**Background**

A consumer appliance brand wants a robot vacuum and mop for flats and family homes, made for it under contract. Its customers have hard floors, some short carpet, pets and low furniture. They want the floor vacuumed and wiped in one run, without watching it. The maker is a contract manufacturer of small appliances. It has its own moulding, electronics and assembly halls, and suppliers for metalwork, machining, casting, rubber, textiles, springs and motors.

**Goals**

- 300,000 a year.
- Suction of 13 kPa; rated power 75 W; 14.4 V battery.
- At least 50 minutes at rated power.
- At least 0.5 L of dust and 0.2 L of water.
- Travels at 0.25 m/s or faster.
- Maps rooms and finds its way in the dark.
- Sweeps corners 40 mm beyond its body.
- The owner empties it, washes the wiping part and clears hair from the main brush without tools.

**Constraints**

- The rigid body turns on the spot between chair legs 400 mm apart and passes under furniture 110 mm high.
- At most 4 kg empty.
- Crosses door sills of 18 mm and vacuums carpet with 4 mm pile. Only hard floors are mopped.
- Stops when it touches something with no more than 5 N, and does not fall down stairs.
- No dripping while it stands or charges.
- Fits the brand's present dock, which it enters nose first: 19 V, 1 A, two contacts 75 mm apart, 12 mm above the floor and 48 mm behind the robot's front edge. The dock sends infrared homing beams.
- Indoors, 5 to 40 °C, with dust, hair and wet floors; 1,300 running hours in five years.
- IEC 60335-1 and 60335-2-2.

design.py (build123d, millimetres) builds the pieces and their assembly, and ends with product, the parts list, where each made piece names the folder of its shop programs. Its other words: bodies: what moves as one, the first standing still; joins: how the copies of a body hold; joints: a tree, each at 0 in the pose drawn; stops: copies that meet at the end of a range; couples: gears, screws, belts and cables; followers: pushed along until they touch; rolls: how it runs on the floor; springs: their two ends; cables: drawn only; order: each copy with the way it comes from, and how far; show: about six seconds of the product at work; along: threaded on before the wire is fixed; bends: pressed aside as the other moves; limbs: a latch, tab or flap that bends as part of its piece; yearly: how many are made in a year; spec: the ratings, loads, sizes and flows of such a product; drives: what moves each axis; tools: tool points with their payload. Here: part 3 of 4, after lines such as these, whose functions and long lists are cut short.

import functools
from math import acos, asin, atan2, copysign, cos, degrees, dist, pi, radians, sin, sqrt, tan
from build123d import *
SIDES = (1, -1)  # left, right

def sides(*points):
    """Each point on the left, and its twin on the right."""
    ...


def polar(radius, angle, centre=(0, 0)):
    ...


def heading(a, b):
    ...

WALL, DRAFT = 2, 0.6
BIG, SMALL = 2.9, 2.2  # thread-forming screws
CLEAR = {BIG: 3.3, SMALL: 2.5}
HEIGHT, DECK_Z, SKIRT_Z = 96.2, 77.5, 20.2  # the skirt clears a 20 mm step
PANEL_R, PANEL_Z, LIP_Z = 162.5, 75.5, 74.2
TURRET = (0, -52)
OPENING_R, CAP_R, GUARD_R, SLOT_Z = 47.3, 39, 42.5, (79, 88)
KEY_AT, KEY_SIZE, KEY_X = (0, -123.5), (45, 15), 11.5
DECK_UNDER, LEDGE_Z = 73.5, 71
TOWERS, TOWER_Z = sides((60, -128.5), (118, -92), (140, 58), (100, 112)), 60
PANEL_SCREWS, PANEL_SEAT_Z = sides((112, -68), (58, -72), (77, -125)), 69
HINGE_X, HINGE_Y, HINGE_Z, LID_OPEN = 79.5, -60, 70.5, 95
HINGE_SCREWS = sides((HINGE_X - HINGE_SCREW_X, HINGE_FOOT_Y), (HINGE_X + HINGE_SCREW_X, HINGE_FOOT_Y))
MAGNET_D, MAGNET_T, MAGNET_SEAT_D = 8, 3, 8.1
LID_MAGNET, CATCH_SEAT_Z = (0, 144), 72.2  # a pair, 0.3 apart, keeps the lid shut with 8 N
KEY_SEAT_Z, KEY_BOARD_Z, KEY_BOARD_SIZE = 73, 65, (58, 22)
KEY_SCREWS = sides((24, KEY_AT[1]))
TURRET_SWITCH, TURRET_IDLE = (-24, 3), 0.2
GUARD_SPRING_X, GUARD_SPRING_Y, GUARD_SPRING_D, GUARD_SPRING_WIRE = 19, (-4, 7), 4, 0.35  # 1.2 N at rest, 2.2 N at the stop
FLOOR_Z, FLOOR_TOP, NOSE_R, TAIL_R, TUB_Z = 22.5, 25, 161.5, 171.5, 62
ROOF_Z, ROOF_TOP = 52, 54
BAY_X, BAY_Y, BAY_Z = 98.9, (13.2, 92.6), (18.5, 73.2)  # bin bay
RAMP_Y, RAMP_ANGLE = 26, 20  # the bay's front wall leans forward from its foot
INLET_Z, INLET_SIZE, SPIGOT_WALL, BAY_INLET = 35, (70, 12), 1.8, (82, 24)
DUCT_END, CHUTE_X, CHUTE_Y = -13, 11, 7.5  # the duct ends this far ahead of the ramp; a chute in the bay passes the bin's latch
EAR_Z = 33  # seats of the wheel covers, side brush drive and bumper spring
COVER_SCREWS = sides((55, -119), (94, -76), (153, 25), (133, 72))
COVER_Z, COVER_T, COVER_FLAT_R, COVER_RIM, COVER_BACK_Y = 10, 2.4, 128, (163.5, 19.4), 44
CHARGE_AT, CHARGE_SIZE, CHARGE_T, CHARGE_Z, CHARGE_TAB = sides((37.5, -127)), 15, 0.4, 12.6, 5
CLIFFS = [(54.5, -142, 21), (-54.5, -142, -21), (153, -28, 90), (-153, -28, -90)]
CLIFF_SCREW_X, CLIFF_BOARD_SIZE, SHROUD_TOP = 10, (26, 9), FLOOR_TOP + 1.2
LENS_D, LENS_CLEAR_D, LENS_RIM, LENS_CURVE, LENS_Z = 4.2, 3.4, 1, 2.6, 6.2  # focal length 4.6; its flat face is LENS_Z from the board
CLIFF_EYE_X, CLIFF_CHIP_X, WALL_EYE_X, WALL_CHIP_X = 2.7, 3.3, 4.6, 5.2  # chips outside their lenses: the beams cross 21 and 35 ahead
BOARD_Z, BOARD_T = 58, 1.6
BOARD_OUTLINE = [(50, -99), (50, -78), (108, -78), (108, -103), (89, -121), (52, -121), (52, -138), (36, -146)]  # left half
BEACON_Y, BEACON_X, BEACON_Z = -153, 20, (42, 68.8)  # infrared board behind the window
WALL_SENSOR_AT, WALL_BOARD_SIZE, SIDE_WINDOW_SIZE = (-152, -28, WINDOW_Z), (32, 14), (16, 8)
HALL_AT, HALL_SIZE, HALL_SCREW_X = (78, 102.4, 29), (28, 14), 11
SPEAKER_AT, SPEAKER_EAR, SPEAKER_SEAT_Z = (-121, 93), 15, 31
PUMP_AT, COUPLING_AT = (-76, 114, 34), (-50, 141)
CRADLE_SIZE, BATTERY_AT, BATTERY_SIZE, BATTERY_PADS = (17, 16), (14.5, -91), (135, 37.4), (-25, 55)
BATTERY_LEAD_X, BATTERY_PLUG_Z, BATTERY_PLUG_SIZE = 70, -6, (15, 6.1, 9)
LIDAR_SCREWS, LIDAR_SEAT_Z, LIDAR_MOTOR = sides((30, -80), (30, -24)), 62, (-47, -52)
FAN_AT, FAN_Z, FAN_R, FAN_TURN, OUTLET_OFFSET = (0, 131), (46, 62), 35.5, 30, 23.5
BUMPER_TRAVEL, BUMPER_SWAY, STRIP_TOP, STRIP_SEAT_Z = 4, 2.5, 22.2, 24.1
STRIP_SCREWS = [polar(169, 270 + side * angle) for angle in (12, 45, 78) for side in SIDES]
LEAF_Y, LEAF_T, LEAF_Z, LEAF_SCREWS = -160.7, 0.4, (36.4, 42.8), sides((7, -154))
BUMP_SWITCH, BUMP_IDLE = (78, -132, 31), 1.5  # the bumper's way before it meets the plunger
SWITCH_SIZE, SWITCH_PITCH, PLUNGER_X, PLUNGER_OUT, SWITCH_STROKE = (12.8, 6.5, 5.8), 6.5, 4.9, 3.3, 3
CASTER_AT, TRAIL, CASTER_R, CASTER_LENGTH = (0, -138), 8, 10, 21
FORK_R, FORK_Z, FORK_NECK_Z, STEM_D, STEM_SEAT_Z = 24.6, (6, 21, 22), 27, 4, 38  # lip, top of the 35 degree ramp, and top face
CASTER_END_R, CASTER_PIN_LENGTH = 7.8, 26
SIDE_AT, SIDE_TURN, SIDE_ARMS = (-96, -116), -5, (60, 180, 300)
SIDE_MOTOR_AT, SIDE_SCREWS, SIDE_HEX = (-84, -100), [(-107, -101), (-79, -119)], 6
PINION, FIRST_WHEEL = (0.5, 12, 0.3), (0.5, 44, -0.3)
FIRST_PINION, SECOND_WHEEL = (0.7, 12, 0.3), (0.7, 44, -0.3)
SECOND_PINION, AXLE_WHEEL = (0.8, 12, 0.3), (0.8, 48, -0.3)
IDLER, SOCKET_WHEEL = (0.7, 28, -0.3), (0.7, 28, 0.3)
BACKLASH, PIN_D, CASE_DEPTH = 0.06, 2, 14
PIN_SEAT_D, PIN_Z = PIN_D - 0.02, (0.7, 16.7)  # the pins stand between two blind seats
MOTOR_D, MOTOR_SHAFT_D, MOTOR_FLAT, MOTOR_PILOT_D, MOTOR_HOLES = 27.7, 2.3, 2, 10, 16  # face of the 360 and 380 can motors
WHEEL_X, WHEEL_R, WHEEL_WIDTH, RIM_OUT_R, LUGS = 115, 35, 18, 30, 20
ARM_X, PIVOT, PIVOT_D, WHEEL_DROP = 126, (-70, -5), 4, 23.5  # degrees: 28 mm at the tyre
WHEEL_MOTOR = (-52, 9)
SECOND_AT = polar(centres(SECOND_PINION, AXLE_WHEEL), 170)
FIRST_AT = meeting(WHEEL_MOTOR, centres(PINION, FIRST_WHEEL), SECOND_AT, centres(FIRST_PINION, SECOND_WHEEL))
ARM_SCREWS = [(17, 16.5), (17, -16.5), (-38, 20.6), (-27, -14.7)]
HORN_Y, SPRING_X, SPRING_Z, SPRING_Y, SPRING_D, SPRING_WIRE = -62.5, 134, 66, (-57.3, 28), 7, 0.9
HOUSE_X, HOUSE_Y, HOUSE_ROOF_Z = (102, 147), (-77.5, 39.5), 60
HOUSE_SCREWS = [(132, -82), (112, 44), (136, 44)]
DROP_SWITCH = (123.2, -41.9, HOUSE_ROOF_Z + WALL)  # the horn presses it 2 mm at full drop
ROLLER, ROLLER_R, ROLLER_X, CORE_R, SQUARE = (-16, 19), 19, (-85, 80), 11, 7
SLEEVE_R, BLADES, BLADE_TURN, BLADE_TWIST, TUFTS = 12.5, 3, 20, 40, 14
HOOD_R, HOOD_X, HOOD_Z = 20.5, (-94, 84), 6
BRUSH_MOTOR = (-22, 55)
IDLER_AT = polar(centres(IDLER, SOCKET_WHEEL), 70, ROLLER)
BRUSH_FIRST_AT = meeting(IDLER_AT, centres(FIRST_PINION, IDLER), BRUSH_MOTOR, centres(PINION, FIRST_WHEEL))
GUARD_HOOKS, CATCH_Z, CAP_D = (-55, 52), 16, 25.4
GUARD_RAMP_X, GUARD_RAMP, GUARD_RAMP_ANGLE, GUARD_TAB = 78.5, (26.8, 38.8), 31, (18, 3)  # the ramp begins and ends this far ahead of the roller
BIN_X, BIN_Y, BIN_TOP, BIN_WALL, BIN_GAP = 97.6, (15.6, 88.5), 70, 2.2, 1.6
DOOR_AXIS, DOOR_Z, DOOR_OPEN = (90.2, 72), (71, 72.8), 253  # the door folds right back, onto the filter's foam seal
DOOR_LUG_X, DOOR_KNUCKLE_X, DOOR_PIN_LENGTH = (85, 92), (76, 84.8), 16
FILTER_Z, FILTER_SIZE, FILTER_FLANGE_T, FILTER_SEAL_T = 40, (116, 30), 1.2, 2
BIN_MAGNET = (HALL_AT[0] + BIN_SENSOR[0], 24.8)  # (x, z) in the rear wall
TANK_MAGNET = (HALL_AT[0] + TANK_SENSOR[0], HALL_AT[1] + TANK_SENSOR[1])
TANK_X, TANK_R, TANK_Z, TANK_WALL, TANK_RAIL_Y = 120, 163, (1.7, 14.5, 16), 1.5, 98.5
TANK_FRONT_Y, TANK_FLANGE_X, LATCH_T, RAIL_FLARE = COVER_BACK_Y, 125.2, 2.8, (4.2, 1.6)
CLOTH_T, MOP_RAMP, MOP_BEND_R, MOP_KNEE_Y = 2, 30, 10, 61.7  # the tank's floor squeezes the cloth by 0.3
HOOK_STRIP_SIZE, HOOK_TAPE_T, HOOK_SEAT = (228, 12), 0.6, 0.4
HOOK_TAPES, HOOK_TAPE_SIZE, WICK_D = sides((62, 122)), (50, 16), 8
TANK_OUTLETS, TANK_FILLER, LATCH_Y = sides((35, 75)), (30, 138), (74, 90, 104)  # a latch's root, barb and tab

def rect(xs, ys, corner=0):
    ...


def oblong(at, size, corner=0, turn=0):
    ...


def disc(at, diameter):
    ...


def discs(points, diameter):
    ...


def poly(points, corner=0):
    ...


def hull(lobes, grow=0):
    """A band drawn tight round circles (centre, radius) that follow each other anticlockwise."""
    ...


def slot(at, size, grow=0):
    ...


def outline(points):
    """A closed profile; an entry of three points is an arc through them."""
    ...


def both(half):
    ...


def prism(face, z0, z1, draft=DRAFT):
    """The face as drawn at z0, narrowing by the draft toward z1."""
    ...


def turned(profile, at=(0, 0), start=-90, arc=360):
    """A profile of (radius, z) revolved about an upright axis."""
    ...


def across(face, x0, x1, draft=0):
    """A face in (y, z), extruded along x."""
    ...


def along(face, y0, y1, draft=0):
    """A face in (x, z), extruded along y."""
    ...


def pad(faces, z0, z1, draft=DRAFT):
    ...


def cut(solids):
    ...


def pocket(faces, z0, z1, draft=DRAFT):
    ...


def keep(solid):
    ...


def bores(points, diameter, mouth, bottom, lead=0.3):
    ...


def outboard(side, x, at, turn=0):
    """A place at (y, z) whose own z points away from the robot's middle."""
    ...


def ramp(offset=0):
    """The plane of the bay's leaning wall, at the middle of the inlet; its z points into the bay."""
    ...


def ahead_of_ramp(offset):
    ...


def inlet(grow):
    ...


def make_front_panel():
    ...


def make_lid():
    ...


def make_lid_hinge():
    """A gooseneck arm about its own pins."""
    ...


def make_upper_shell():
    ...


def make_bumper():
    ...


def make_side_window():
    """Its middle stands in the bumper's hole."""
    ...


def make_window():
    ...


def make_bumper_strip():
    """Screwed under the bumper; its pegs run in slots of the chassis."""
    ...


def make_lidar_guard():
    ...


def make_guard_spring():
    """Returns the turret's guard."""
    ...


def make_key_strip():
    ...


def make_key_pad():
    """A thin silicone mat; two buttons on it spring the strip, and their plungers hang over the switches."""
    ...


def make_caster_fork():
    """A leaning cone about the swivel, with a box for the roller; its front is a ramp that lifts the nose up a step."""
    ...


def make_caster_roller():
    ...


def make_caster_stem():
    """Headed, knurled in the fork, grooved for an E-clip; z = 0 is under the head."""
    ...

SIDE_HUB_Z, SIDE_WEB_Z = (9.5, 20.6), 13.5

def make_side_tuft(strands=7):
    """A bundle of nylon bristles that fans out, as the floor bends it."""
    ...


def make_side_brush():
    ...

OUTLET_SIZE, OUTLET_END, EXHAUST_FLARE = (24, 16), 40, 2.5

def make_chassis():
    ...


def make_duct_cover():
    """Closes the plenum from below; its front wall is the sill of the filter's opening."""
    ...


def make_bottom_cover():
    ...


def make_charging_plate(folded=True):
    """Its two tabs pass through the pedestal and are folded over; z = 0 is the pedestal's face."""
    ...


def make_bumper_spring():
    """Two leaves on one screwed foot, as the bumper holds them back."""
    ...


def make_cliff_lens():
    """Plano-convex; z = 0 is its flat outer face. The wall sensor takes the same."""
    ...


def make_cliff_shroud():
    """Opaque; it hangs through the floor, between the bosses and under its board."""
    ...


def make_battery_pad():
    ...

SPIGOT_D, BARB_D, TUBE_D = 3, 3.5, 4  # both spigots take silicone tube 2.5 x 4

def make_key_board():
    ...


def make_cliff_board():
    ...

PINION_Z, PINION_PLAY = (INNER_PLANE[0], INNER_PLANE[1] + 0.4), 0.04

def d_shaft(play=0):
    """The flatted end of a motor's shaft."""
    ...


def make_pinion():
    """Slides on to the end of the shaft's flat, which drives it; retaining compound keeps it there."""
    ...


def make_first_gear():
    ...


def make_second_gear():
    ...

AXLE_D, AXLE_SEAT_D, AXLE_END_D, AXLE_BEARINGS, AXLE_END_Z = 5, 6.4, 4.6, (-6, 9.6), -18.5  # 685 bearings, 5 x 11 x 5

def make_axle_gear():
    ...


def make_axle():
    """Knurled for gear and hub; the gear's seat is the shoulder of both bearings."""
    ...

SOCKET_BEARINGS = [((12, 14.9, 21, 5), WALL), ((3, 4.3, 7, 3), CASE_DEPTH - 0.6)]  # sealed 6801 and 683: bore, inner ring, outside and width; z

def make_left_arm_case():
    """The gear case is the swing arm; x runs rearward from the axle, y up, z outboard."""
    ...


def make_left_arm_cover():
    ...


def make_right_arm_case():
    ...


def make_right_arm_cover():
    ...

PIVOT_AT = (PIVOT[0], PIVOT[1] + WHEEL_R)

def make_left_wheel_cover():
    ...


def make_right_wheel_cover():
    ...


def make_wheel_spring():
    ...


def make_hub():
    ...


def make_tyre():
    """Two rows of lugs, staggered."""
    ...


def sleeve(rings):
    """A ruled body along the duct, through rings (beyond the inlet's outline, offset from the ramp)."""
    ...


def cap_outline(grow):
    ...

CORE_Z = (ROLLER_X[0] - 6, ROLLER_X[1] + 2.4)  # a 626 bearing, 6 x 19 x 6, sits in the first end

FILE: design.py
def core_hollow():
    (start, end), seat = CORE_Z, 9.455
    return turned([(0, start), (seat + 0.3, start), (seat, start + 0.3), (seat, start + 6), (9, start + 6), (7.45, end - 2.4), (0, end - 2.4)], start=0)


def core_room():
    start, end = CORE_Z
    return turned([(0, start), (CORE_R, start), (CORE_R, ROLLER_X[1]), (SLEEVE_R, ROLLER_X[1]), (CORE_R + 3, ROLLER_X[1] + 0.2), (CORE_R + 3, ROLLER_X[1] + 1.4), (CORE_R, end - 0.8), (SQUARE / sqrt(2), end), (0, end)], start=90)


def make_roller_core():
    """Along z; a flange traps hair ahead of the square drive end, which is crowned so that the roller can be lifted out at 10 degrees."""
    with BuildPart() as part:
        add(core_room())
        cut(core_hollow())
        pad(oblong((0, 0), (SQUARE, SQUARE), 0.8, 45), CORE_Z[1], CORE_Z[1] + 2, 0)
        pad(oblong((0, 0), (SQUARE, SQUARE), 0.8, 45), CORE_Z[1] + 2, CORE_Z[1] + 5.6, 10)
        pocket(disc((0, 0), 3.4), CORE_Z[1] - 2.4, CORE_Z[1] + 4)
    return part.part


def chevron(face):
    """A section that twists from the roller's middle to both ends."""
    middle, half = sum(ROLLER_X) / 2, (ROLLER_X[1] - ROLLER_X[0]) / 2
    arm = Solid.extrude_linear_with_rotation(face, (0, 0, 0), (0, 0, half), BLADE_TWIST)
    return Pos(0, 0, middle) * arm.fuse(arm.mirror(Plane.XY))


def make_roller_blades():
    """Between the blades, lipped channels hold the feet of the bristle strips."""
    rib = lambda side: poly([polar(r, side * angle) for r, angle in ((SLEEVE_R - 0.5, 9), (SLEEVE_R + 1.2, 9), (SLEEVE_R + 1.2, 6.8), (SLEEVE_R + 2.1, 6.8), (SLEEVE_R + 2.1, 13.5), (SLEEVE_R - 0.5, 16))])
    with BuildPart() as part:
        pad(disc((0, 0), 2 * SLEEVE_R), *ROLLER_X, 0)
        blade = chevron(poly([(CORE_R + 0.6, -1), (ROLLER_R, -0.5), (ROLLER_R, 0.5), (CORE_R + 0.6, 1)]))
        add([Rot(0, 0, BLADE_TURN + 360 * k / BLADES) * blade for k in range(BLADES)])
        add([Rot(0, 0, BLADE_TURN + 360 * (k + 0.5) / BLADES) * lip for lip in (chevron(rib(side)) for side in SIDES) for k in range(BLADES)])
        pocket(disc((0, 0), 2 * CORE_R), *ROLLER_X, 0)
    return part.part


def make_bristle_row():
    middle, half = sum(ROLLER_X) / 2, (ROLLER_X[1] - ROLLER_X[0]) / 2
    with BuildPart() as part:
        add(chevron(outline([[polar(SLEEVE_R, angle) for angle in (9, 0, -9)], polar(SLEEVE_R + 1.2, -9), polar(SLEEVE_R + 1.2, 9)])))
        steps = [(k + 0.5) / TUFTS for k in range(TUFTS)]
        add([Pos(0, 0, middle + side * half * s) * Rot(0, 0, BLADE_TWIST * s) * across(disc((0, 0), 2.8), SLEEVE_R + 0.5, ROLLER_R - 0.1) for s in steps for side in SIDES])
    return part.part


def make_roller_cap():
    """Its split stub springs into the roller's bearing, and pulls out to clear hair; its skirt keeps hair out."""
    start, back = CORE_Z[0], HOOD_X[0] - 1
    with BuildPart() as part:
        pad(cap_outline(0), back, start - 1, 0)
        add(turned([(CORE_R + 0.35, start - 1), (CAP_D / 2, start - 1), (CAP_D / 2 - 0.1, start + 5), (CORE_R + 0.45, start + 5)], start=0))
        add(turned([(0, start - 1), (4.4, start - 1), (4.4, start), (3.045, start), (3.045, start + 5.5), (2.6, start + 6), (0, start + 6)]))
        pocket(oblong((0, 0), (1.8, 8)), start + 6, start + 0.5)
    return part.part


GUARD_LOW, LIP_STUDS = 3.8, 9
LIP_SECTION = [(0, 0), (0, -1.2), (-2.6, -GUARD_LOW), (-1.6, -GUARD_LOW), (1.8, -1), (5, -1), (5, 0)]
LIP_AT = (ROLLER[0] + 15.5, GUARD_LOW)


def lip_studs():
    """Countersunk holes in the guard, which the lip's rubber fills."""
    pitch = (ROLLER_X[1] - ROLLER_X[0]) / LIP_STUDS
    return [turned([(0, GUARD_LOW), (1, GUARD_LOW), (1.6, HOOD_Z), (0, HOOD_Z)], (ROLLER_X[0] + pitch * (k + 0.5), LIP_AT[0] + 2.5)) for k in range(LIP_STUDS)]


def make_brush_guard():
    (y, z), (x0, x1), edge = ROLLER, HOOD_X, HOOD_R + WALL + 1.5
    with BuildPart() as part:
        add(across(poly([(y - edge - 2.5, HOOD_Z), (y - edge - 2.5, HOOD_Z - 1), (y - edge + 3, GUARD_LOW), (y + edge + 2.5, GUARD_LOW), (y + edge + 2.5, HOOD_Z)]), x0 - 3.4, x1 - 0.3))
        pocket(rect((ROLLER_X[0] - 1, ROLLER_X[1] + 2.1), (y - 14.4, y + 14.4), 1), GUARD_LOW, HOOD_Z, 0)
        # A ramp that reaches up inside the bottom cover, with a finger tab ahead of each front catch
        (foot, nose), rise = GUARD_RAMP, tan(radians(GUARD_RAMP_ANGLE))
        wedge = lambda end: poly([(y - foot + 6, GUARD_LOW), (y - foot, GUARD_LOW), (y - end, GUARD_LOW + rise * (end - foot)), (y - end, GUARD_LOW + rise * (end - foot) + 1.8), (y - foot - 0.7, HOOD_Z), (y - foot + 6, HOOD_Z)])
        add([across(wedge(nose), *both(GUARD_RAMP_X)), *[across(wedge(nose + GUARD_TAB[1]), x - GUARD_TAB[0] / 2, x + GUARD_TAB[0] / 2) for x in GUARD_HOOKS]])
        cut(lip_studs())
        # A lip behind the roller's cap
        pad(rect((x0 - 3.2, x0 - 1.2), (y - 10, y + 10)), HOOD_Z, HOOD_Z + 6)
        # Four catches, each over a window; their ramps let go at a pull of 12 N on the tabs
        for side in SIDES:
            hook = [(0.12, HOOD_Z), (1.45, HOOD_Z), (1.2, CATCH_Z + 3.3), (0.4, CATCH_Z + 3.3), (-0.65, CATCH_Z + 1.1), (-0.65, CATCH_Z + 0.7), (0, CATCH_Z - 0.15)]
            add([across(poly([(y + side * (edge + a), b) for a, b in hook]), x - 6, x + 6) & prism(oblong((x, y), (7, 100)), HOOD_Z, HEIGHT) for x in GUARD_HOOKS])
            # A post beside each of the housing's ledges locates the guard along the roller
            pad([oblong((x - copysign(7.3, x), y + side * (edge + 0.3)), (2, 2.8)) for x in GUARD_HOOKS], HOOD_Z, HOOD_Z + 4)
            pocket([rect((x - 4, x + 4), (y + side * (edge - 1.3), y + side * (edge + 0.12))) for x in GUARD_HOOKS], GUARD_LOW - 1, HOOD_Z, 0)
    return part.part


def make_guard_lip():
    """Scrapes the floor behind the roller; it is moulded on to the guard and keyed through it."""
    with BuildPart() as part:
        add([across(Pos(*LIP_AT) * poly(LIP_SECTION), *ROLLER_X), *lip_studs()])
    return part.part


BELLOWS_COLLAR, BELLOWS_FACE, BELLOWS_CREST, BELLOWS_HALF = DUCT_END - 3.3, BIN_GAP + 0.3, 5.4, 0.5
BELLOWS_FOLDS = [(BELLOWS_CREST if k % 2 else 2.4, DUCT_END + (-DUCT_END - WALL - 0.5) * k / 5) for k in range(6)]


def bellows_flanks(way):
    """The rings of the folds' outside (1) or inside (-1), with flat tips."""
    tip = lambda k: (k % 2 == 1) == (way > 0)
    return [(grow + way * (BELLOWS_HALF - 0.3 * tip(k)), at + step) for k, (grow, at) in enumerate(BELLOWS_FOLDS[:-1]) for step in (both(0.2) if tip(k) else (0,))]


def bellows_inside():
    grip, mouth = SPIGOT_WALL - 0.15, BELLOWS_CREST - BELLOWS_HALF
    return sleeve([(grip + 0.4, BELLOWS_COLLAR - 0.1), (grip, BELLOWS_COLLAR + 0.3), (grip, DUCT_END - 0.7), *bellows_flanks(-1)[1:], (mouth, BELLOWS_FOLDS[-1][1]), (mouth, BELLOWS_FACE - 0.4), (mouth + 0.8, BELLOWS_FACE + 0.4)])


def make_bellows():
    """A collar on the housing's duct, five thin flanks 18 long in all, and a neck that buttons into the bay's wall."""
    neck = (BAY_INLET[1] - INLET_SIZE[1]) / 2
    collar = [(SPIGOT_WALL + 0.9, BELLOWS_COLLAR), (SPIGOT_WALL + 1.2, BELLOWS_COLLAR + 0.3)]
    button = [(BELLOWS_CREST + BELLOWS_HALF - 0.3, -WALL - 0.75), (neck + 0.7, -WALL - 0.5), (neck + 0.7, -WALL - 0.2), (neck + 0.5, -WALL), (neck, -WALL), (neck, 0)]
    lip = [(neck + 2.6, 0), (neck + 3, 0.4), (neck + 3, BELLOWS_FACE - 0.4), (neck + 2.6, BELLOWS_FACE)]
    with BuildPart() as part:
        add(sleeve([*collar, *bellows_flanks(1), *button, *lip]))
        cut(bellows_inside())
    return part.part


# Dust bin
def bin_plan(inset):
    return rect(both(BIN_X - inset), (BIN_Y[0] + inset, BIN_Y[1] - inset), 4.4 - inset)


def filter_frame(grow, at=(0, 0)):
    return oblong(at, (FILTER_SIZE[0] + 2 * grow, FILTER_SIZE[1] + 2 * grow), 2 + grow)


def bin_back(z):
    """The outside of the rear wall, which leans by its draft."""
    return BIN_Y[1] - (BIN_TOP - z) * tan(radians(DRAFT))


def bin_magnet_seat(end):
    return along(disc(BIN_MAGNET, MAGNET_SEAT_D), bin_back(BIN_MAGNET[1]) - MAGNET_T - 0.1, end)


LATCH_Z, LATCH_WIDTH, LATCH_TAB = BIN_TOP - 9.5, 18, (5.5, 3.6)  # the tab flares this far forward and down
BIN_INLET, FLAP_PEGS, FLAP_Z, FLAP_T = 2, sides((44, 22.8)), (45.5, 48.5), 0.6


def latch_eye(y0, y1):
    return along(rect(both(5.4), (LATCH_Z - 0.05, DOOR_Z[0] - 1)), y0, y1)


def knuckle(x0, x1, foot):
    return across(hull([(DOOR_AXIS, 2.2), foot]), x0, x1)


def make_bin():
    with BuildPart() as part:
        add(prism(bin_plan(0), BIN_TOP, BAY_Z[0]) - ahead_of_ramp(BIN_GAP))
        # Lugs for the door's pins, on webs that the open door clears, and the barb for its latch
        root, back = BIN_Y[1] - 0.8, DOOR_AXIS[0] - 0.9
        web = poly([(root, BIN_TOP), (root, BIN_TOP - 10), (back, BIN_TOP), (back, DOOR_AXIS[1]), (DOOR_AXIS[0] - 2.1, DOOR_AXIS[1])])
        add([across(face, side * DOOR_LUG_X[0], side * DOOR_LUG_X[1]) for face in (web, disc(DOOR_AXIS, 4.4)) for side in SIDES])
        add(across(poly([(BIN_Y[0] + 0.5, LATCH_Z), (BIN_Y[0] + 0.5, LATCH_Z + 3), (BIN_Y[0] + 0.05, LATCH_Z + 3), (BIN_Y[0] - 0.85, LATCH_Z + 0.6), (BIN_Y[0] - 0.85, LATCH_Z)]), -5, 5))
        cut(prism(bin_plan(BIN_WALL), BIN_TOP + 0.01, BAY_Z[0] + BIN_WALL) - ahead_of_ramp(BIN_GAP + BIN_WALL))
        cut([across(disc(DOOR_AXIS, PIN_SEAT_D), -100, 100), along(inlet(BIN_INLET), 5, 32), along(filter_frame(0, (0, FILTER_Z)), BIN_Y[1] - 4, BIN_Y[1] + 2)])
        # Barbed pegs for the inlet's flap
        pegs = [turned([(0, 30), (2.2, 30), (2, FLAP_Z[0]), (1.3, FLAP_Z[0]), (1.3, FLAP_Z[1]), (1.5, FLAP_Z[1] + 0.3), (1, FLAP_Z[1] + 1.6), (0, FLAP_Z[1] + 1.6)], at) for at in FLAP_PEGS]
        add([peg - ahead_of_ramp(BIN_GAP + 1) for peg in pegs])
        # Blind pocket for the magnet that the Hall board senses
        pad(oblong((BIN_MAGNET[0], bin_back(BIN_MAGNET[1]) - 3), (MAGNET_D + 2.8, 2.8)), BAY_Z[0] + 1, BIN_MAGNET[1] + MAGNET_D / 2 + 1.3)
        cut(bin_magnet_seat(BIN_Y[1]))
    return part.part


def make_bin_door():
    (low, high), front = DOOR_Z, BIN_Y[0] - 0.2
    wells = [oblong((x, 50), (24, 26), 6) for x in (-19, 19)]
    with BuildPart() as part:
        pad(rect(both(BIN_X), (front - 1.3, BIN_Y[1] - 0.7), 3.5), low, high, 0)
        add([knuckle(side * DOOR_KNUCKLE_X[0], side * DOOR_KNUCKLE_X[1], ((BIN_Y[1] - 2, (low + high) / 2), 0.85)) for side in SIDES])
        cut(across(disc(DOOR_AXIS, PIN_D + 0.15), -100, 100))
        # Two finger wells, by which the bin is lifted
        pad([oblong((x, 50), (27.6, 29.6), 7.8) for x in (-19, 19)], low, high - 11.8)
        pocket(wells, high, high - 10)
        # Latch: a springy loop that drops over the barb, and a flared tab under which a fingertip pushes
        (out, down), knee = LATCH_TAB, LATCH_Z - 2.2
        loop = poly([(front, low), (front - 1.3, low), (front - 1.2, knee + 1.2), (front - 1.2 - out, knee + 1.2 - down), (front - 1.2 - out, knee - down), (front - out, knee - down), (front - 0.1, knee)])
        add(across(loop, -LATCH_WIDTH, LATCH_WIDTH) & prism(oblong((0, front), (LATCH_WIDTH, 30)), low, knee - down))
        cut(latch_eye(front - 2, front + 1))
    return part.part


def make_inlet_flap():
    """Hangs from a bar on two pegs and lies over the bin's inlet; the air lifts it."""
    (low, high), y, wall = FLAP_Z, FLAP_PEGS[0][1], ramp(BIN_GAP + BIN_WALL).origin
    face = lambda z, off: (wall.Y + (wall.Z - z) * tan(radians(RAMP_ANGLE)) + off / cos(radians(RAMP_ANGLE)), z)
    hem, half = INLET_Z - INLET_SIZE[1] / 2 - BIN_INLET - 2.5, INLET_SIZE[0] / 2 + BIN_INLET + 2.5
    with BuildPart() as part:
        add(across(poly([face(hem, 0), face(hem, FLAP_T), face(low, FLAP_T), face(low, 0)]), -half, half))
        pad([rect(both(FLAP_PEGS[0][0]), (face(low, 0)[0], y + 0.5)), *discs(FLAP_PEGS, 5.2)], low, high, 0)
        pocket(discs(FLAP_PEGS, 2.3), low, high, 0)
    return part.part


def make_door_seal():
    with BuildPart() as part:
        pad(rect(both(BIN_X - 0.2), (BIN_Y[0] + 0.2, BIN_Y[1] - 0.9), 4), 0, 1.5, 0)
        pocket(rect(both(BIN_X - 4), (BIN_Y[0] + 4, BIN_Y[1] - 4.7), 1), 0, 1.5, 0)
    return part.part


# The filter's flange floats between two foam rings, each squeezed 28%
FILTER_GAP = BAY_Y[1] - bin_back(BAY_Z[1])
FILTER_FLANGE = ((FILTER_GAP - FILTER_FLANGE_T) / 2, (FILTER_GAP + FILTER_FLANGE_T) / 2)


def make_filter():
    """z = 0 is the outside of the bin's rear wall, behind which two ramped barbs catch."""
    (low, high), (wide, tall), front, pleats = FILTER_FLANGE, FILTER_SIZE, -9, 28
    zigzag = [(1 - wide / 2 + (wide - 2) * k / (2 * pleats), front + (1.5 if k % 2 else 9)) for k in range(2 * pleats + 1)]
    barb = [(-0.2, 0.1), (0.45, -0.55), (0.45, -1), (-0.2, -3)]
    with BuildPart() as part:
        pad(filter_frame(-0.2), front, low, 0)
        pad(filter_frame(5.5), low, high, 0)
        add([across(poly([(side * (tall / 2 + a), b - BIN_WALL - 0.2) for a, b in barb]), -6, 6) for side in SIDES])
        pocket(filter_frame(-1.6), front, high, 0)
        add(along(poly([*zigzag, *[(x, z + 1) for x, z in zigzag[::-1]]]), 1 - tall / 2, tall / 2 - 1))
        pad([*[oblong((wide * (k / 20 - 0.5), 0), (0.6, tall - 2)) for k in range(1, 20)], *[oblong((0, tall * (k / 5 - 0.5)), (wide - 2, 0.6)) for k in range(1, 5)]], front, front + 0.6, 0)
    return part.part


def make_filter_seal():
    with BuildPart() as part:
        pad(filter_frame(5.3), 0, FILTER_SEAL_T, 0)
        pocket(filter_frame(1), 0, FILTER_SEAL_T, 0)
    return part.part


# Water tank and mop
def tank_plan(inset):
    x, r = TANK_X - inset, TANK_R - inset
    return outline([(-x, TANK_FRONT_Y + inset), (x, TANK_FRONT_Y + inset), [(x, sqrt(r * r - x * x)), (0, r), (-x, sqrt(r * r - x * x))]])


MOP_BEND = (MOP_KNEE_Y + (MOP_BEND_R + CLOTH_T) * tan(radians(MOP_RAMP / 2)), MOP_BEND_R + CLOTH_T)  # the bend's centre, (y, z)
MOP_HEM = 16.8  # the cloth runs this far up the ramp, to end behind the bottom cover


def on_mop_ramp(up, way):
    """A point (y, z) this far above the cloth's underside, and this far up the ramp from the bend."""
    return polar(way, 180 - MOP_RAMP, polar(MOP_BEND[1] - up, 270 - MOP_RAMP, MOP_BEND))


def above_mop(up):
    """All that lies this far above the cloth's underside, which slopes up at the front to ride over sills."""
    bend = [polar(MOP_BEND[1] - up, 270 - MOP_RAMP * part, MOP_BEND) for part in (1, 0.5, 0)]
    return across(outline([on_mop_ramp(up, 40), bend, (200, up), (200, on_mop_ramp(up, 40)[1])]), -200, 200)


HOOK_STRIP_PLACE = Pos(0, *on_mop_ramp(TANK_Z[0], MOP_HEM - HOOK_STRIP_SIZE[1] / 2 - 0.3)) * Rot(-MOP_RAMP, 0, 0)


def make_tank_base():
    low, seam, _ = TANK_Z
    floor = low + TANK_WALL
    with BuildPart() as part:
        add(prism(tank_plan(0), seam, 0) & above_mop(low))
        cut(prism(tank_plan(TANK_WALL), seam, 0) & above_mop(floor))
        # Shallow seats for the hook tapes, so that the whole floor bears on the cloth
        pocket([slot(at, HOOK_TAPE_SIZE, 0.3) for at in HOOK_TAPES], low, low + HOOK_SEAT, 0)
        cut(Solid.extrude(HOOK_STRIP_PLACE * Pos(0, 0, HOOK_SEAT) * oblong((0, 0), [size + 0.8 for size in HOOK_STRIP_SIZE]), (0, 0, -3)))
        # Baffles that carry the lid, and collars round the wicks
        pad([oblong(at, (1.3, 36)) for at in [(0, 100), *sides((52, 95), (92, 82))]], floor, seam)
        pad(discs(TANK_OUTLETS, 10.6), floor, floor + 1.5, 0)
        bores(TANK_OUTLETS, WICK_D - 0.3, low - 0.01, floor + 1.5)
    return part.part

def make_tank_top():
    _, low, high = TANK_Z
    root, barb, tab = LATCH_Y
    inner = TANK_FLANGE_X - LATCH_T
    latch = [(TANK_X - 1, TANK_FRONT_Y), (TANK_FLANGE_X - 3, TANK_FRONT_Y), (TANK_FLANGE_X, TANK_FRONT_Y + 9), (TANK_FLANGE_X, barb - 3), (TANK_FLANGE_X + 1.2, barb + 2), (TANK_FLANGE_X + 1.2, barb + 3.1), (TANK_FLANGE_X, barb + 3.1),
             (TANK_FLANGE_X, tab - 5), (TANK_FLANGE_X + 2, tab - 4), (TANK_FLANGE_X + 2, tab), (inner, tab), (inner, root), (TANK_X - 1, root)]
    with BuildPart() as part:
        pad([tank_plan(0), *[poly([(side * x, y) for x, y in latch]) for side in SIDES]], low, high, 0)
        pad([poly([(side * x, y) for x, y in [(inner, root - 12), (TANK_FLANGE_X, root - 12), *latch[3:-2]]]) for side in SIDES], high, high + 3)
        # Lead-in chamfers: over the front edge, and under the noses of the flanges
        chamfered = lambda z, way: poly([(TANK_FRONT_Y, z), (TANK_FRONT_Y + 3, z), (TANK_FRONT_Y, z + 0.6 * way)])
        cut([across(chamfered(high, -1), *both(TANK_X)), *[across(chamfered(low, 1), side * (TANK_X + 0.2), side * TANK_FLANGE_X) for side in SIDES]])
        # A tongue that locates it for welding
        add(prism(tank_plan(TANK_WALL + 0.1), low, low - 1.2, 0) - prism(tank_plan(TANK_WALL + 1.2), low, low - 1.2, 0))
        # Sunk filler with room for a fingernail, air hole, and the magnet's pocket
        filler = [(TANK_FILLER, 10), (polar(15, 0, TANK_FILLER), 6)]
        pad([hull(filler, 1.5), disc(TANK_MAGNET, MAGNET_D + 2.6)], low, high - 4.3, 0)
        pocket(hull(filler), high, high - 2.8)
        pocket([disc(TANK_FILLER, 14), disc(COUPLING_AT, 2)], high - 5, high, 0)
        bores([TANK_MAGNET], MAGNET_SEAT_D, high, high - MAGNET_T)
    return part.part


PLUG_TAB_Z = 1.2


def make_tank_plug():
    """Squeezed 15% in the filler, with a bead under the wall and a tab to pull; z = 0 is the floor of the recess."""
    with BuildPart() as part:
        add(turned([(0, 2.5), (9.4, 2.5), (9.4, 0), (7.35, 0), (7.35, -1.5), (7.65, -1.9), (7.65, -2.3), (6.4, -3.6), (5, -3.6), (5, 0.5), (0, 0.5)]))
        pad(hull([((0, 0), 5), ((12, 0), 3.5)]), PLUG_TAB_Z, 2.5, 0)
    return part.part


def make_wick():
    with BuildPart() as part:
        pad(disc((0, 0), WICK_D), 0, 4, 0)
    return part.part


def make_cloth():
    with BuildPart() as part:
        bend = lambda up: [polar(MOP_BEND[1] - up, 270 - MOP_RAMP * part, MOP_BEND) for part in (1, 0.5, 0)]
        add(across(outline([on_mop_ramp(0, MOP_HEM), bend(0), (200, 0), (200, CLOTH_T), bend(CLOTH_T)[::-1], on_mop_ramp(CLOTH_T, MOP_HEM)]), -200, 200))
        keep(prism(tank_plan(0), 0, HEIGHT, 0))
    return part.part


def make_hook_tape():
    with BuildPart() as part:
        pad(slot((0, 0), HOOK_TAPE_SIZE), HOOK_SEAT, HOOK_SEAT - HOOK_TAPE_T, 0)
    return part.part


def make_hook_strip():
    """Holds the whole leading edge of the cloth on the tank's ramp."""
    with BuildPart() as part:
        pad(oblong((0, 0), HOOK_STRIP_SIZE), HOOK_SEAT, HOOK_SEAT - HOOK_TAPE_T, 0)
    return part.part


def can_motor(length):
    """z = 0 is the mounting face, with two M2.5 holes."""
    r = MOTOR_D / 2
    add(turned([(0, -length - 2), (4, -length - 2), (4, -length), (r - 0.8, -length), (r, 0.8 - length), (r, -0.8), (r - 0.8, 0), (MOTOR_PILOT_D / 2, 0), (MOTOR_PILOT_D / 2, 1.9), (0, 1.9)]))
    pocket(discs([(0, side * MOTOR_HOLES / 2) for side in SIDES], 2.5), 0, -4, 0)


def motor_shaft(tail):
    pad(disc((0, 0), MOTOR_SHAFT_D), PINION_Z[0], -tail, 0)
    pad(d_shaft(), PINION_Z[0], PINION_Z[1] + 1, 0)


def make_wheel_motor(length=32.6):
    with BuildPart() as part:
        can_motor(length)
        pad(disc((0, 0), MOTOR_D - 2), -length - 1, -length - 2.2, 0)  # encoder board, Hall sensors and socket
        pad([*[oblong(polar(9.4, turn), (1.8, 3.6), 0, turn) for turn in (0, -90)], oblong((0, 10.2), (10, 4))], -length - 2.2, -length - 5.8, 0)
        pocket(disc((0, 0), MOTOR_SHAFT_D + 0.06), 2, -length - 3, 0)
    return part.part


def make_wheel_rotor(length=32.6):
    with BuildPart() as part:
        motor_shaft(length + 6)
        pad(disc((0, 0), 15), -length - 2.8, -length - 5.6, 0)  # encoder magnet
    return part.part


def make_brush_motor(length=38):
    with BuildPart() as part:
        can_motor(length)
        pad(disc((0, 0), MOTOR_D - 2), -length - 0.5, -length - 1.7, 0)  # suppressor board and socket
        pad(oblong((-9.5, 0), (4, 6)), -length - 1.7, -length - 4, 0)
        pocket(disc((0, 0), MOTOR_SHAFT_D + 0.06), 2, -length - 3, 0)
    return part.part


def make_brush_rotor(length=38):
    with BuildPart() as part:
        motor_shaft(length + 2.5)
    return part.part


def make_side_gearmotor():
    with BuildPart() as part:
        pad(hull([(SIDE_AT, 11.5), (SIDE_MOTOR_AT, 13)]), FLOOR_TOP + 0.2, EAR_Z + 3, 0)
        pad([hull([(at, 3.5), (polar(8, heading(at, SIDE_MOTOR_AT if at[1] > -110 else SIDE_AT), at), 3.6)]) for at in SIDE_SCREWS], EAR_Z, EAR_Z + WALL, 0)
        pocket(discs(SIDE_SCREWS, CLEAR[BIG]), EAR_Z, EAR_Z + WALL, 0)
        add(turned([(0, EAR_Z + 3), (12.2, EAR_Z + 3), (12.2, 51), (11.4, 51.8), (3, 51.8), (3, 53), (0, 53)], SIDE_MOTOR_AT))
        pad(disc(SIDE_AT, 12), FLOOR_TOP + 0.2, SIDE_HUB_Z[1] + 0.8, 0)
        pocket(disc(SIDE_AT, 7.06), SIDE_HUB_Z[1], EAR_Z, 0)
    return part.part


def make_side_shaft():
    with BuildPart() as part:
        pad(disc((0, 0), 7), SIDE_HUB_Z[1], EAR_Z - 0.1, 0)
        pad(poly([polar(SIDE_HEX / sqrt(3), 60 * k) for k in range(6)]), SIDE_WEB_Z, SIDE_HUB_Z[1], 0)
        pocket(disc((0, 0), 3), SIDE_WEB_Z, SIDE_WEB_Z + 8, 0)
    return part.part


FELT_RING, FELT_T = (12.4, 19.6), 2  # the hub's boss presses 0.1 into its inner edge, and the hub's rim runs clear round it


def make_felt_ring():
    with BuildPart() as part:
        pad(disc((0, 0), FELT_RING[1]), 0, FELT_T, 0)
        pocket(disc((0, 0), FELT_RING[0]), 0, FELT_T, 0)
    return part.part


def make_lidar():
    top = LEDGE_Z
    with BuildPart() as part:
        pad(disc(TURRET, 71), ROOF_TOP + 3, top, 0)
        pad(hull([(TURRET, 30), (LIDAR_MOTOR, 12.5)]), top - 5, top, 0)  # belt cover
        pad(disc(LIDAR_MOTOR, 23), ROOF_TOP + 0.5, top - 5, 0)  # motor
        pad([hull([(at, 3.6), (polar(30, heading(TURRET, at), TURRET), 3.7)]) for at in LIDAR_SCREWS], LIDAR_SEAT_Z, LIDAR_SEAT_Z + WALL, 0)
        pocket(discs(LIDAR_SCREWS, CLEAR[BIG]), LIDAR_SEAT_Z, LIDAR_SEAT_Z + WALL, 0)
        pocket(disc(TURRET, 25.06), top, top - 8, 0)
    return part.part


def make_lidar_head():
    """Looks along -y: a laser behind the round hole, a lens behind the oblong one."""
    eye = sum(SLOT_Z) / 2 - 0.5
    with BuildPart() as part:
        add(turned([(0, LEDGE_Z - 8), (12.5, LEDGE_Z - 8), (12.5, LEDGE_Z + 0.8), (30, LEDGE_Z + 0.8), (30, 90), (28, 92), (0, 92)], start=90))
        cut([along(disc((-15.5, eye), 8), -32, -16), along(slot((15.5, eye), (17, 8)), -32, -10)])
        cut([along(face, -32, -16) - turned([(0, 0), (29.4, 0), (29.4, HEIGHT), (0, HEIGHT)], start=90) for face in (disc((-15.5, eye), 9.2), slot((15.5, eye), (17, 8), 0.6))])  # sunk rims
        add([along(disc((-15.5, eye), 4.5), -16, -19), along(disc((14, eye), 6), -10, -14)])
    return part.part


def make_fan():
    """z = 0 is the inlet's face; the outlet looks along +x."""
    high, (wide, tall) = FAN_Z[1] - FAN_Z[0], OUTLET_SIZE
    outlet = lambda by: across(oblong((-OUTLET_OFFSET, high / 2), (wide - 2 * by, tall - 2 * by), 1), 0, OUTLET_END + by)
    with BuildPart() as part:
        add(turned([(0, 0), (FAN_R - 3, 0), (FAN_R + 0.2, 3), (FAN_R + 0.2, high - 3), (FAN_R - 3, high), (22, high), (22, high + 5), (0, high + 5)], start=90))
        add(outlet(0))
        cut([turned([(0, -1), (13, -1), (13, 1.6), (FAN_R - 3.6, 1.6), (FAN_R - 1.4, 3.8), (FAN_R - 1.4, high - 3.8), (FAN_R - 3.6, high - 1.6), (0, high - 1.6)], start=90), outlet(1.5)])
        pad([disc((0, 0), 9), oblong((14, -8), (6, 10))], high + 5, high + 9, 0)  # bearing, and the driver's socket
        pocket(disc((0, 0), 3.06), 0, high + 7, 0)
    return part.part


def make_impeller(blades=9):
    """Turns anticlockwise, seen from its motor; the blades curve backward."""
    with BuildPart() as part:
        add([turned([(12, 2.4), (13, 2.4), (30, 5.4), (30, 6.4), (12, 3.6)]), turned([(0, 9), (4, 9), (7, 12.4), (30, 12.4), (30, 13.6), (1.5, 13.6), (1.5, 22.9), (0, 22.9)])])
        blade = outline([[polar(13, -6), polar(21, -34.5), polar(29.6, -55)], [polar(29.6, -52), polar(21, -30), polar(13, 0)]])
        add([prism(Rot(0, 0, 360 * k / blades) * blade, 0, 13, 0) - turned([(0, -1), (31, -1), (31, 6), (12, 2.9), (0, 2.9)], start=200 + 360 * k / blades) for k in range(blades)])
    return part.part


def make_pump():
    with BuildPart() as part:
        add(turned([(0, -16), (6, -16), (6, -10), (6.5, -10), (6.5, 16), (SPIGOT_D / 2, 16), (SPIGOT_D / 2, 20), (BARB_D / 2, 20), (SPIGOT_D / 2 - 0.2, 22), (0, 22)]))
    return part.part


def make_speaker():
    """z = 0 is the seat of its ears; it looks down."""
    with BuildPart() as part:
        add(turned([(0, -3.5), (9.5, -4.6), (9.5, FLOOR_TOP - SPEAKER_SEAT_Z + 0.1), (11.5, FLOOR_TOP - SPEAKER_SEAT_Z + 0.1), (11.5, 1.2), (6, 1.2), (6, 4), (0, 4)]))
        pad(hull([((0, side * SPEAKER_EAR), 2.8) for side in SIDES]), 0, 1.2, 0)
        pocket(discs([(0, side * SPEAKER_EAR) for side in SIDES], CLEAR[SMALL]), 0, 1.2, 0)
    return part.part


def make_battery():
    """Eight 18650 cells in a sleeve, along x; its keyed socket and plug are reached from below."""
    length, side = BATTERY_SIZE
    with BuildPart() as part:
        add(across(oblong((0, 0), (side, side), 9), -length / 2, length / 2))
        add(along(oblong((BATTERY_LEAD_X - BATTERY_AT[0], BATTERY_PLUG_Z), BATTERY_PLUG_SIZE), side / 2, side / 2 + BATTERY_PLUG_SIZE[2]))
    return part.part


def make_microswitch():
    """Its plunger looks along -y."""
    long, deep, tall = SWITCH_SIZE
    with BuildPart() as part:
        pad(oblong((0, 0), (long, deep)), 0, tall, 0)
        pad([oblong((x, deep / 2 + 1.5), (0.5, 3)) for x in (-5, 0, 5)], 2.2, 3.6, 0)  # terminals
        pocket(discs(sides((SWITCH_PITCH / 2, 1.5)), 2.1), 0, tall, 0)
        cut(along(oblong((PLUNGER_X, tall / 2), (1.56, 2.66)), -deep / 2, SWITCH_STROKE + 0.6 - deep / 2))
    return part.part


def make_switch_plunger():
    _, deep, tall = SWITCH_SIZE
    with BuildPart() as part:
        add(along(oblong((PLUNGER_X, tall / 2), (1.5, 2.6)), -deep / 2 - PLUNGER_OUT, 0.6 - deep / 2))
    return part.part


def make_tact_switch():
    with BuildPart() as part:
        pad(oblong((0, 0), (6, 6)), 0, 3.5, 0)
        pad(disc((0, 0), 3.5), 3.5, 4.3, 0)
    return part.part


def make_socket(ways, pitch, depth, height):
    """A keyed side-entry socket with its plug; the mouth is at y = 0 and looks along -y."""
    wide = (ways + 1) * pitch
    with BuildPart() as part:
        pad(rect(both(wide / 2), (0, depth)), 0, height, 0)
        pad(rect(both(wide / 2 - 0.4), (-2, 0)), 0.5, height - 0.4, 0)
        pocket(rect(both(pitch / 2), (0, depth / 2)), height - 0.6, height, 0)
    return part.part


def make_magnet():
    with BuildPart() as part:
        pad(disc((0, 0), MAGNET_D), 0, MAGNET_T, 0)
        chamfer(part.edges().filter_by(GeomType.CIRCLE), 0.15)
    return part.part


# Standard parts
def make_screw(diameter, length, head_d, head_h, point):
    r = diameter / 2
    with BuildPart() as part:
        add(turned([(0, -length), (r - point[1], -length), (r, point[0] - length), (r, 0), (head_d / 2, 0), (head_d / 2, 0.55 * head_h), (head_d / 3.1, head_h), (0, head_h)]))
        pocket([oblong((0, 0), (0.5 * head_d, 0.12 * head_d), 0, turn) for turn in (0, 90)], head_h, 0.5 * head_h, 0)
    return part.part


def make_dowel(diameter, length):
    with BuildPart() as part:
        pad(disc((0, 0), diameter), 0, length, 0)
        chamfer(part.edges().filter_by(GeomType.CIRCLE), diameter / 10)
    return part.part


def make_ring(inside, outside, width):
    with BuildPart() as part:
        pad(disc((0, 0), outside), 0, width, 0)
        pocket(disc((0, 0), inside), 0, width, 0)
    return part.part


def make_e_clip():
    with BuildPart() as part:
        pad(disc((0, 0), 7), 0, 0.6, 0)
        pocket([disc((0, 0), 3.2), rect((0, 4), both(1.35))], 0, 0.6, 0)
    return part.part


# Where the copies go
def on_arm(side, at=(0, 0), z=0, turn=0):
    return outboard(side, ARM_X + z, (at[0], at[1] + WHEEL_R), turn)


def on_brush(at, z=0, turn=0):
    return outboard(1, HOOD_X[1] + z, at, turn)


def meshed(a, turn, a_gear, b, b_gear):
    """How gear b stands when gear a stands at this turn."""
    line = heading(a, b)
    return line + 180 - (180 - (line - turn) * a_gear[1]) / b_gear[1]


def from_above(points, z):
    return [Pos(x, y, z) for x, y in points]


def from_below(points, z):
    return [Pos(x, y, z) * Rot(180, 0, 0) for x, y in points]


def rearward(x, y, z):
    return Location(Plane((x, y, z), x_dir=(-1, 0, 0), z_dir=(0, 1, 0)))


WHEEL_MOTOR_TURN, BRUSH_MOTOR_TURN = heading(WHEEL_MOTOR, FIRST_AT), heading(BRUSH_MOTOR, BRUSH_FIRST_AT)
FIRST_TURN = meshed(WHEEL_MOTOR, 0, PINION, FIRST_AT, FIRST_WHEEL)
SECOND_TURN = meshed(FIRST_AT, FIRST_TURN, FIRST_PINION, SECOND_AT, SECOND_WHEEL)
AXLE_TURN = meshed(SECOND_AT, SECOND_TURN, SECOND_PINION, (0, 0), AXLE_WHEEL)
BRUSH_FIRST_TURN = meshed(BRUSH_MOTOR, 0, PINION, BRUSH_FIRST_AT, FIRST_WHEEL)
IDLER_TURN = meshed(BRUSH_FIRST_AT, BRUSH_FIRST_TURN, FIRST_PINION, IDLER_AT, IDLER)
SOCKET_TURN = meshed(IDLER_AT, IDLER_TURN, IDLER, ROLLER, SOCKET_WHEEL)
WHEEL_MOTORS = [on_arm(side, WHEEL_MOTOR, 0, WHEEL_MOTOR_TURN + 90 - 90 * side) for side in SIDES]
BRUSH_MOTOR_PLACE, ROLLER_PLACE = on_brush(BRUSH_MOTOR, 0, BRUSH_MOTOR_TURN), outboard(1, 0, ROLLER, SOCKET_TURN - 45)
SIDE_PLACE, FAN_PLACE = Pos(*SIDE_AT) * Rot(0, 0, SIDE_TURN), Pos(*FAN_AT, FAN_Z[0]) * Rot(0, 0, FAN_TURN)
PINIONS = [*[on_arm(side, WHEEL_MOTOR) for side in SIDES], on_brush(BRUSH_MOTOR)]
BATTERY_PLACE, FILTER_PLACE = Pos(*BATTERY_AT, ROOF_Z - BATTERY_SIZE[1] / 2), rearward(0, bin_back(FILTER_Z), FILTER_Z) * Rot(DRAFT, 0, 0)
MAGNETS = [rearward(BIN_MAGNET[0], bin_back(BIN_MAGNET[1]) - MAGNET_T - 0.1, BIN_MAGNET[1]), *[Pos(*at, top - MAGNET_T) for at, top in ((TANK_MAGNET, TANK_Z[2]), (LID_MAGNET, PANEL_Z), (LID_MAGNET, CATCH_SEAT_Z))]]
SWITCHES = [Pos(side * x, y, z + SWITCH_SIZE[2] / 2) * Rot(0, 90 - 90 * side, 0) * Pos(0, 0, -SWITCH_SIZE[2] / 2) for x, y, z in (BUMP_SWITCH, DROP_SWITCH) for side in SIDES]
SWITCHES += [Pos(*TURRET_SWITCH, ROOF_TOP)]
CLIFF_PLACES = [Pos(x, y, SHROUD_TOP) * Rot(0, 0, turn) for x, y, turn in CLIFFS]
MAIN_PLACE, KEY_PLACE, HALL_PLACE = Pos(0, 0, BOARD_Z), Pos(*KEY_AT, KEY_BOARD_Z), Pos(*HALL_AT)
BEACON_PLACE = Pos(0, BEACON_Y + BOARD_T / 2, sum(BEACON_Z) / 2) * Rot(90, 0, 0)
WALL_PLACE = Pos(*WALL_SENSOR_AT) * Rot(0, 0, -90) * Rot(90, 0, 0) * Pos(0, 0, -BOARD_T / 2)
WALL_SHROUD_PLACE = WALL_PLACE * Pos(0, 0, BOARD_T) * Rot(0, 180, 0)
LENSES = [place * Pos(side * x, 0, -LENS_Z) for place, x in (*[(place, CLIFF_EYE_X) for place in CLIFF_PLACES], (WALL_SHROUD_PLACE, WALL_EYE_X)) for side in SIDES]
CASTER_AXLE, DOOR_PIN_X = (CASTER_AT[1] + TRAIL, CASTER_R), DOOR_LUG_X[1] - DOOR_PIN_LENGTH

# Sockets: (series, ways, the mouth's place on its board, the way it looks)
SERIES = {"VH": (3.96, 15, 8.5), "XH": (2.5, 11.5, 6.1), "PH": (2, 7.6, 4.8), "PicoBlade": (1.25, 5.5, 3.5)}  # pitch, depth, height


def board_edge(corner, along_it, side=1):
    """A mouth on the main board's edge that begins at this corner of its left half."""
    a, b = BOARD_OUTLINE[corner : corner + 2]
    (x, y), way = polar(along_it, heading(a, b), a), heading(a, b) + 90
    return (side * x, y), way if side > 0 else 180 - way


MAIN_SOCKETS = {
    "battery": ("VH", 3, *board_edge(1, BATTERY_LEAD_X - BOARD_OUTLINE[1][0])),
    "fan": ("XH", 6, *board_edge(3, 12.6)),
    "brush": ("PH", 2, *board_edge(1, 6.5)),
    "side brush": ("PH", 2, *board_edge(3, 19, -1)),
    "dock": ("PH", 2, *board_edge(6, 9)),
    "pump": ("PH", 4, *board_edge(3, 8.5, -1)),
    "lidar": ("PH", 6, *board_edge(1, 12, -1)),
    "left wheel": ("PH", 8, *board_edge(1, 38.5)),
    "right wheel": ("PH", 8, *board_edge(1, 38.5, -1)),
    "hall": ("PicoBlade", 4, *board_edge(4, 3.9)),
    "beacon": ("PicoBlade", 6, *board_edge(6, 9, -1)),
    "keys": ("PicoBlade", 6, (24, BOARD_OUTLINE[0][1]), 90),
    "left sensors": ("PicoBlade", 10, *board_edge(4, 15.5)),
    "right sensors": ("PicoBlade", 10, *board_edge(4, 15.5, -1)),
}
CLIFF_SOCKET = ("PicoBlade", 4, (0, -CLIFF_BOARD_SIZE[1] / 2), 270)
HALL_SOCKET = ("PicoBlade", 4, (0, HALL_SIZE[1] / 2), 90)
BEACON_SOCKET = ("PicoBlade", 6, (-BEACON_X, 8), 180)
WALL_SOCKET = ("PicoBlade", 4, (WALL_BOARD_SIZE[0] / 2, 3), 0)
KEY_SOCKET = ("PicoBlade", 6, (0, KEY_BOARD_SIZE[1] / 2), 90)
SOCKETS = {name: ("Main board-1", MAIN_PLACE, *socket) for name, socket in MAIN_SOCKETS.items()}
SOCKETS |= {f"cliff {n}": (f"Cliff board-{n}", place, *CLIFF_SOCKET) for n, place in enumerate(CLIFF_PLACES, 1)}
SOCKETS |= {"hall board": ("Hall board-1", HALL_PLACE, *HALL_SOCKET), "beacon board": ("Beacon board-1", BEACON_PLACE, *BEACON_SOCKET), "key board": ("Key board-1", KEY_PLACE, *KEY_SOCKET),
            "wall board": ("Wall board-1", WALL_PLACE, *WALL_SOCKET)}


def socket_place(name):
    _, place, _, _, at, way = SOCKETS[name]
    return place * Pos(*at, BOARD_T) * Rot(0, 0, way + 90)


def sockets(series, ways):
    piece = make_socket(ways, *SERIES[series])
    return [socket_place(name) * piece for name, socket in SOCKETS.items() if socket[2:4] == (series, ways)]


if __name__ == "__main__":
    big, small, long_small = make_screw(BIG, 9.5, 5.5, 2.4, (2.3, 1.15)), make_screw(SMALL, 6.5, 4.2, 1.8, (1.8, 0.9)), make_screw(SMALL, 9.5, 4.2, 1.8, (1.8, 0.9))
    motor_screw, gear_pin, pivot_pin, door_pin = make_screw(2.5, 5, 5, 2.1, (0.3, 0.3)), make_dowel(PIN_D, PIN_Z[1] - PIN_Z[0]), make_dowel(PIVOT_D, HOUSE_X[1] - HOUSE_X[0]), make_dowel(PIN_D, DOOR_PIN_LENGTH)
    inner_ring, outer_ring, magnet = make_ring(AXLE_D, 6.9, 5), make_ring(6.9, 11, 5), make_magnet()
    hinge, tuft, plate, lens, cliff_board = make_lid_hinge(), make_side_tuft(), make_charging_plate(), make_cliff_lens(), make_cliff_board()
    pinion, first_gear, second_gear, axle_gear, axle = make_pinion(), make_first_gear(), make_second_gear(), make_axle_gear(), make_axle()
    motor, rotor, hub, tyre, spring = make_wheel_motor(), make_wheel_rotor(), make_hub(), make_tyre(), make_wheel_spring()
    switch, plunger, tact_switch, bristles = make_microswitch(), make_switch_plunger(), make_tact_switch(), make_bristle_row()
    battery_pad, wick, hook_tape, filter_seal, shroud = make_battery_pad(), make_wick(), make_hook_tape(), make_filter_seal(), make_cliff_shroud()
    (big_bearing, big_z), (small_bearing, small_z) = SOCKET_BEARINGS
    assembly = Compound(children=[
        Location() * make_chassis(),  # Chassis-1
        Location() * make_duct_cover(),  # Duct cover-1
        Location() * make_bottom_cover(),  # Bottom cover-1
        *[place * big for place in from_below(COVER_SCREWS, FLOOR_Z - WALL)],  # Cover screw
        *[place * plate for place in from_above(CHARGE_AT, CHARGE_Z)],  # Charging plate
        BATTERY_PLACE * make_battery(),  # Battery-1
        *[Pos(x, BATTERY_AT[1], COVER_Z + COVER_T) * battery_pad for x in BATTERY_PADS],  # Battery pad

        Location() * make_upper_shell(),  # Upper shell-1
        *[place * big for place in from_below(TOWERS, TOWER_Z - WALL)],  # Tower screw
        Location() * make_front_panel(),  # Front panel-1
        *[place * small for place in from_below(PANEL_SCREWS, PANEL_SEAT_Z - WALL)],  # Panel screw
        Location() * make_lid(),  # Lid-1
        *[Pos(side * HINGE_X, HINGE_Y, HINGE_Z) * hinge for side in SIDES],  # Lid hinge
        *[place * small for place in from_below(HINGE_SCREWS, HINGE_Z - WALL)],  # Hinge screw
        Pos(*KEY_AT, KEY_SEAT_Z) * make_key_strip(),  # Key strip-1
        Pos(*KEY_AT, KEY_SEAT_Z) * make_key_pad(),  # Key pad-1
        KEY_PLACE * make_key_board(),  # Key board-1
        *[KEY_PLACE * Pos(side * KEY_X, 0, BOARD_T) * tact_switch for side in SIDES],  # Key switch
        *[place * small for place in from_below(KEY_SCREWS, KEY_BOARD_Z)],  # Key screw

        Location() * make_lidar(),  # Lidar-1
        Pos(*TURRET) * make_lidar_head(),  # Lidar head-1
        *[place * big for place in from_above(LIDAR_SCREWS, LIDAR_SEAT_Z + WALL)],  # Lidar screw
        Location() * make_lidar_guard(),  # Lidar guard-1
        rearward(GUARD_SPRING_X, GUARD_SPRING_Y[0], ROOF_TOP + GUARD_SPRING_D / 2) * make_guard_spring(),  # Guard spring-1

        Location() * make_bumper(),  # Bumper-1
        Location() * make_window(),  # Window-1
        Location() * make_side_window(),  # Side window-1
        Location() * make_bumper_strip(),  # Bumper strip-1
        *[place * small for place in from_below(STRIP_SCREWS, STRIP_SEAT_Z - 1.6)],  # Strip screw
        Location() * make_bumper_spring(),  # Bumper spring-1
        *[place * small for place in from_above(LEAF_SCREWS, EAR_Z + LEAF_T)],  # Spring screw
        *[place * switch for place in SWITCHES],  # Microswitch
        *[place * plunger for place in SWITCHES],  # Switch plunger

        Pos(*CASTER_AT) * make_caster_fork(),  # Caster fork-1
        Pos(*CASTER_AT, FORK_Z[2]) * make_caster_stem(),  # Caster stem-1
        Pos(*CASTER_AT, STEM_SEAT_Z + 0.2) * make_e_clip(),  # Caster clip-1
        outboard(1, -CASTER_PIN_LENGTH / 2, CASTER_AXLE) * make_dowel(PIN_D, CASTER_PIN_LENGTH),  # Caster axle-1
        outboard(1, 0, CASTER_AXLE) * make_caster_roller(),  # Caster roller-1

        Location() * make_side_gearmotor(),  # Side gearmotor-1
        SIDE_PLACE * make_side_shaft(),  # Side shaft-1
        *[place * big for place in from_above(SIDE_SCREWS, EAR_Z + WALL)],  # Gearmotor screw
        Pos(*SIDE_AT, FLOOR_Z - FELT_T) * make_felt_ring(),  # Felt ring-1
        SIDE_PLACE * make_side_brush(),  # Side brush-1
        *[SIDE_PLACE * Rot(0, 0, angle) * tuft for angle in SIDE_ARMS],  # Side tuft
        from_below([SIDE_AT], SIDE_WEB_Z - 1.5)[0] * make_screw(3, 8, 5.6, 2.4, (0.3, 0.3)),  # Side brush screw-1

        Location() * make_left_wheel_cover(),  # Left wheel cover-1
        Location() * make_right_wheel_cover(),  # Right wheel cover-1
        *[place * big for place in from_above(sides(*HOUSE_SCREWS), EAR_Z + WALL)],  # Module screw
        *[outboard(side, HOUSE_X[0], PIVOT_AT) * pivot_pin for side in SIDES],  # Pivot pin
        *[rearward(side * SPRING_X, SPRING_Y[0], SPRING_Z) * spring for side in SIDES],  # Wheel spring
        outboard(1, ARM_X, (0, WHEEL_R)) * make_left_arm_case(),  # Left arm case-1
        outboard(1, ARM_X, (0, WHEEL_R)) * make_left_arm_cover(),  # Left arm cover-1
        outboard(1, -ARM_X, (0, WHEEL_R)) * make_right_arm_case(),  # Right arm case-1
        outboard(1, -ARM_X, (0, WHEEL_R)) * make_right_arm_cover(),  # Right arm cover-1
        *[on_arm(side, at, CASE_DEPTH + WALL) * long_small for side in SIDES for at in ARM_SCREWS],  # Arm screw
        *[place * motor for place in WHEEL_MOTORS],  # Wheel motor
        *[place * rotor for place in PINIONS[:2]],  # Wheel rotor
        *[place * Pos(0, side * MOTOR_HOLES / 2, WALL) * motor_screw for place in (*WHEEL_MOTORS, BRUSH_MOTOR_PLACE) for side in SIDES],  # Motor screw
        *[place * pinion for place in PINIONS],  # Pinion
        *[place * first_gear for place in (on_arm(1, FIRST_AT, 0, FIRST_TURN), on_arm(-1, FIRST_AT, 0, FIRST_TURN), on_brush(BRUSH_FIRST_AT, 0, BRUSH_FIRST_TURN))],  # First gear
        *[on_arm(side, SECOND_AT, 0, SECOND_TURN) * second_gear for side in SIDES],  # Second gear
        *[place * Pos(0, 0, PIN_Z[0]) * gear_pin for place in (*[on_arm(side, at) for side in SIDES for at in (FIRST_AT, SECOND_AT)], on_brush(BRUSH_FIRST_AT), on_brush(IDLER_AT))],  # Gear pin
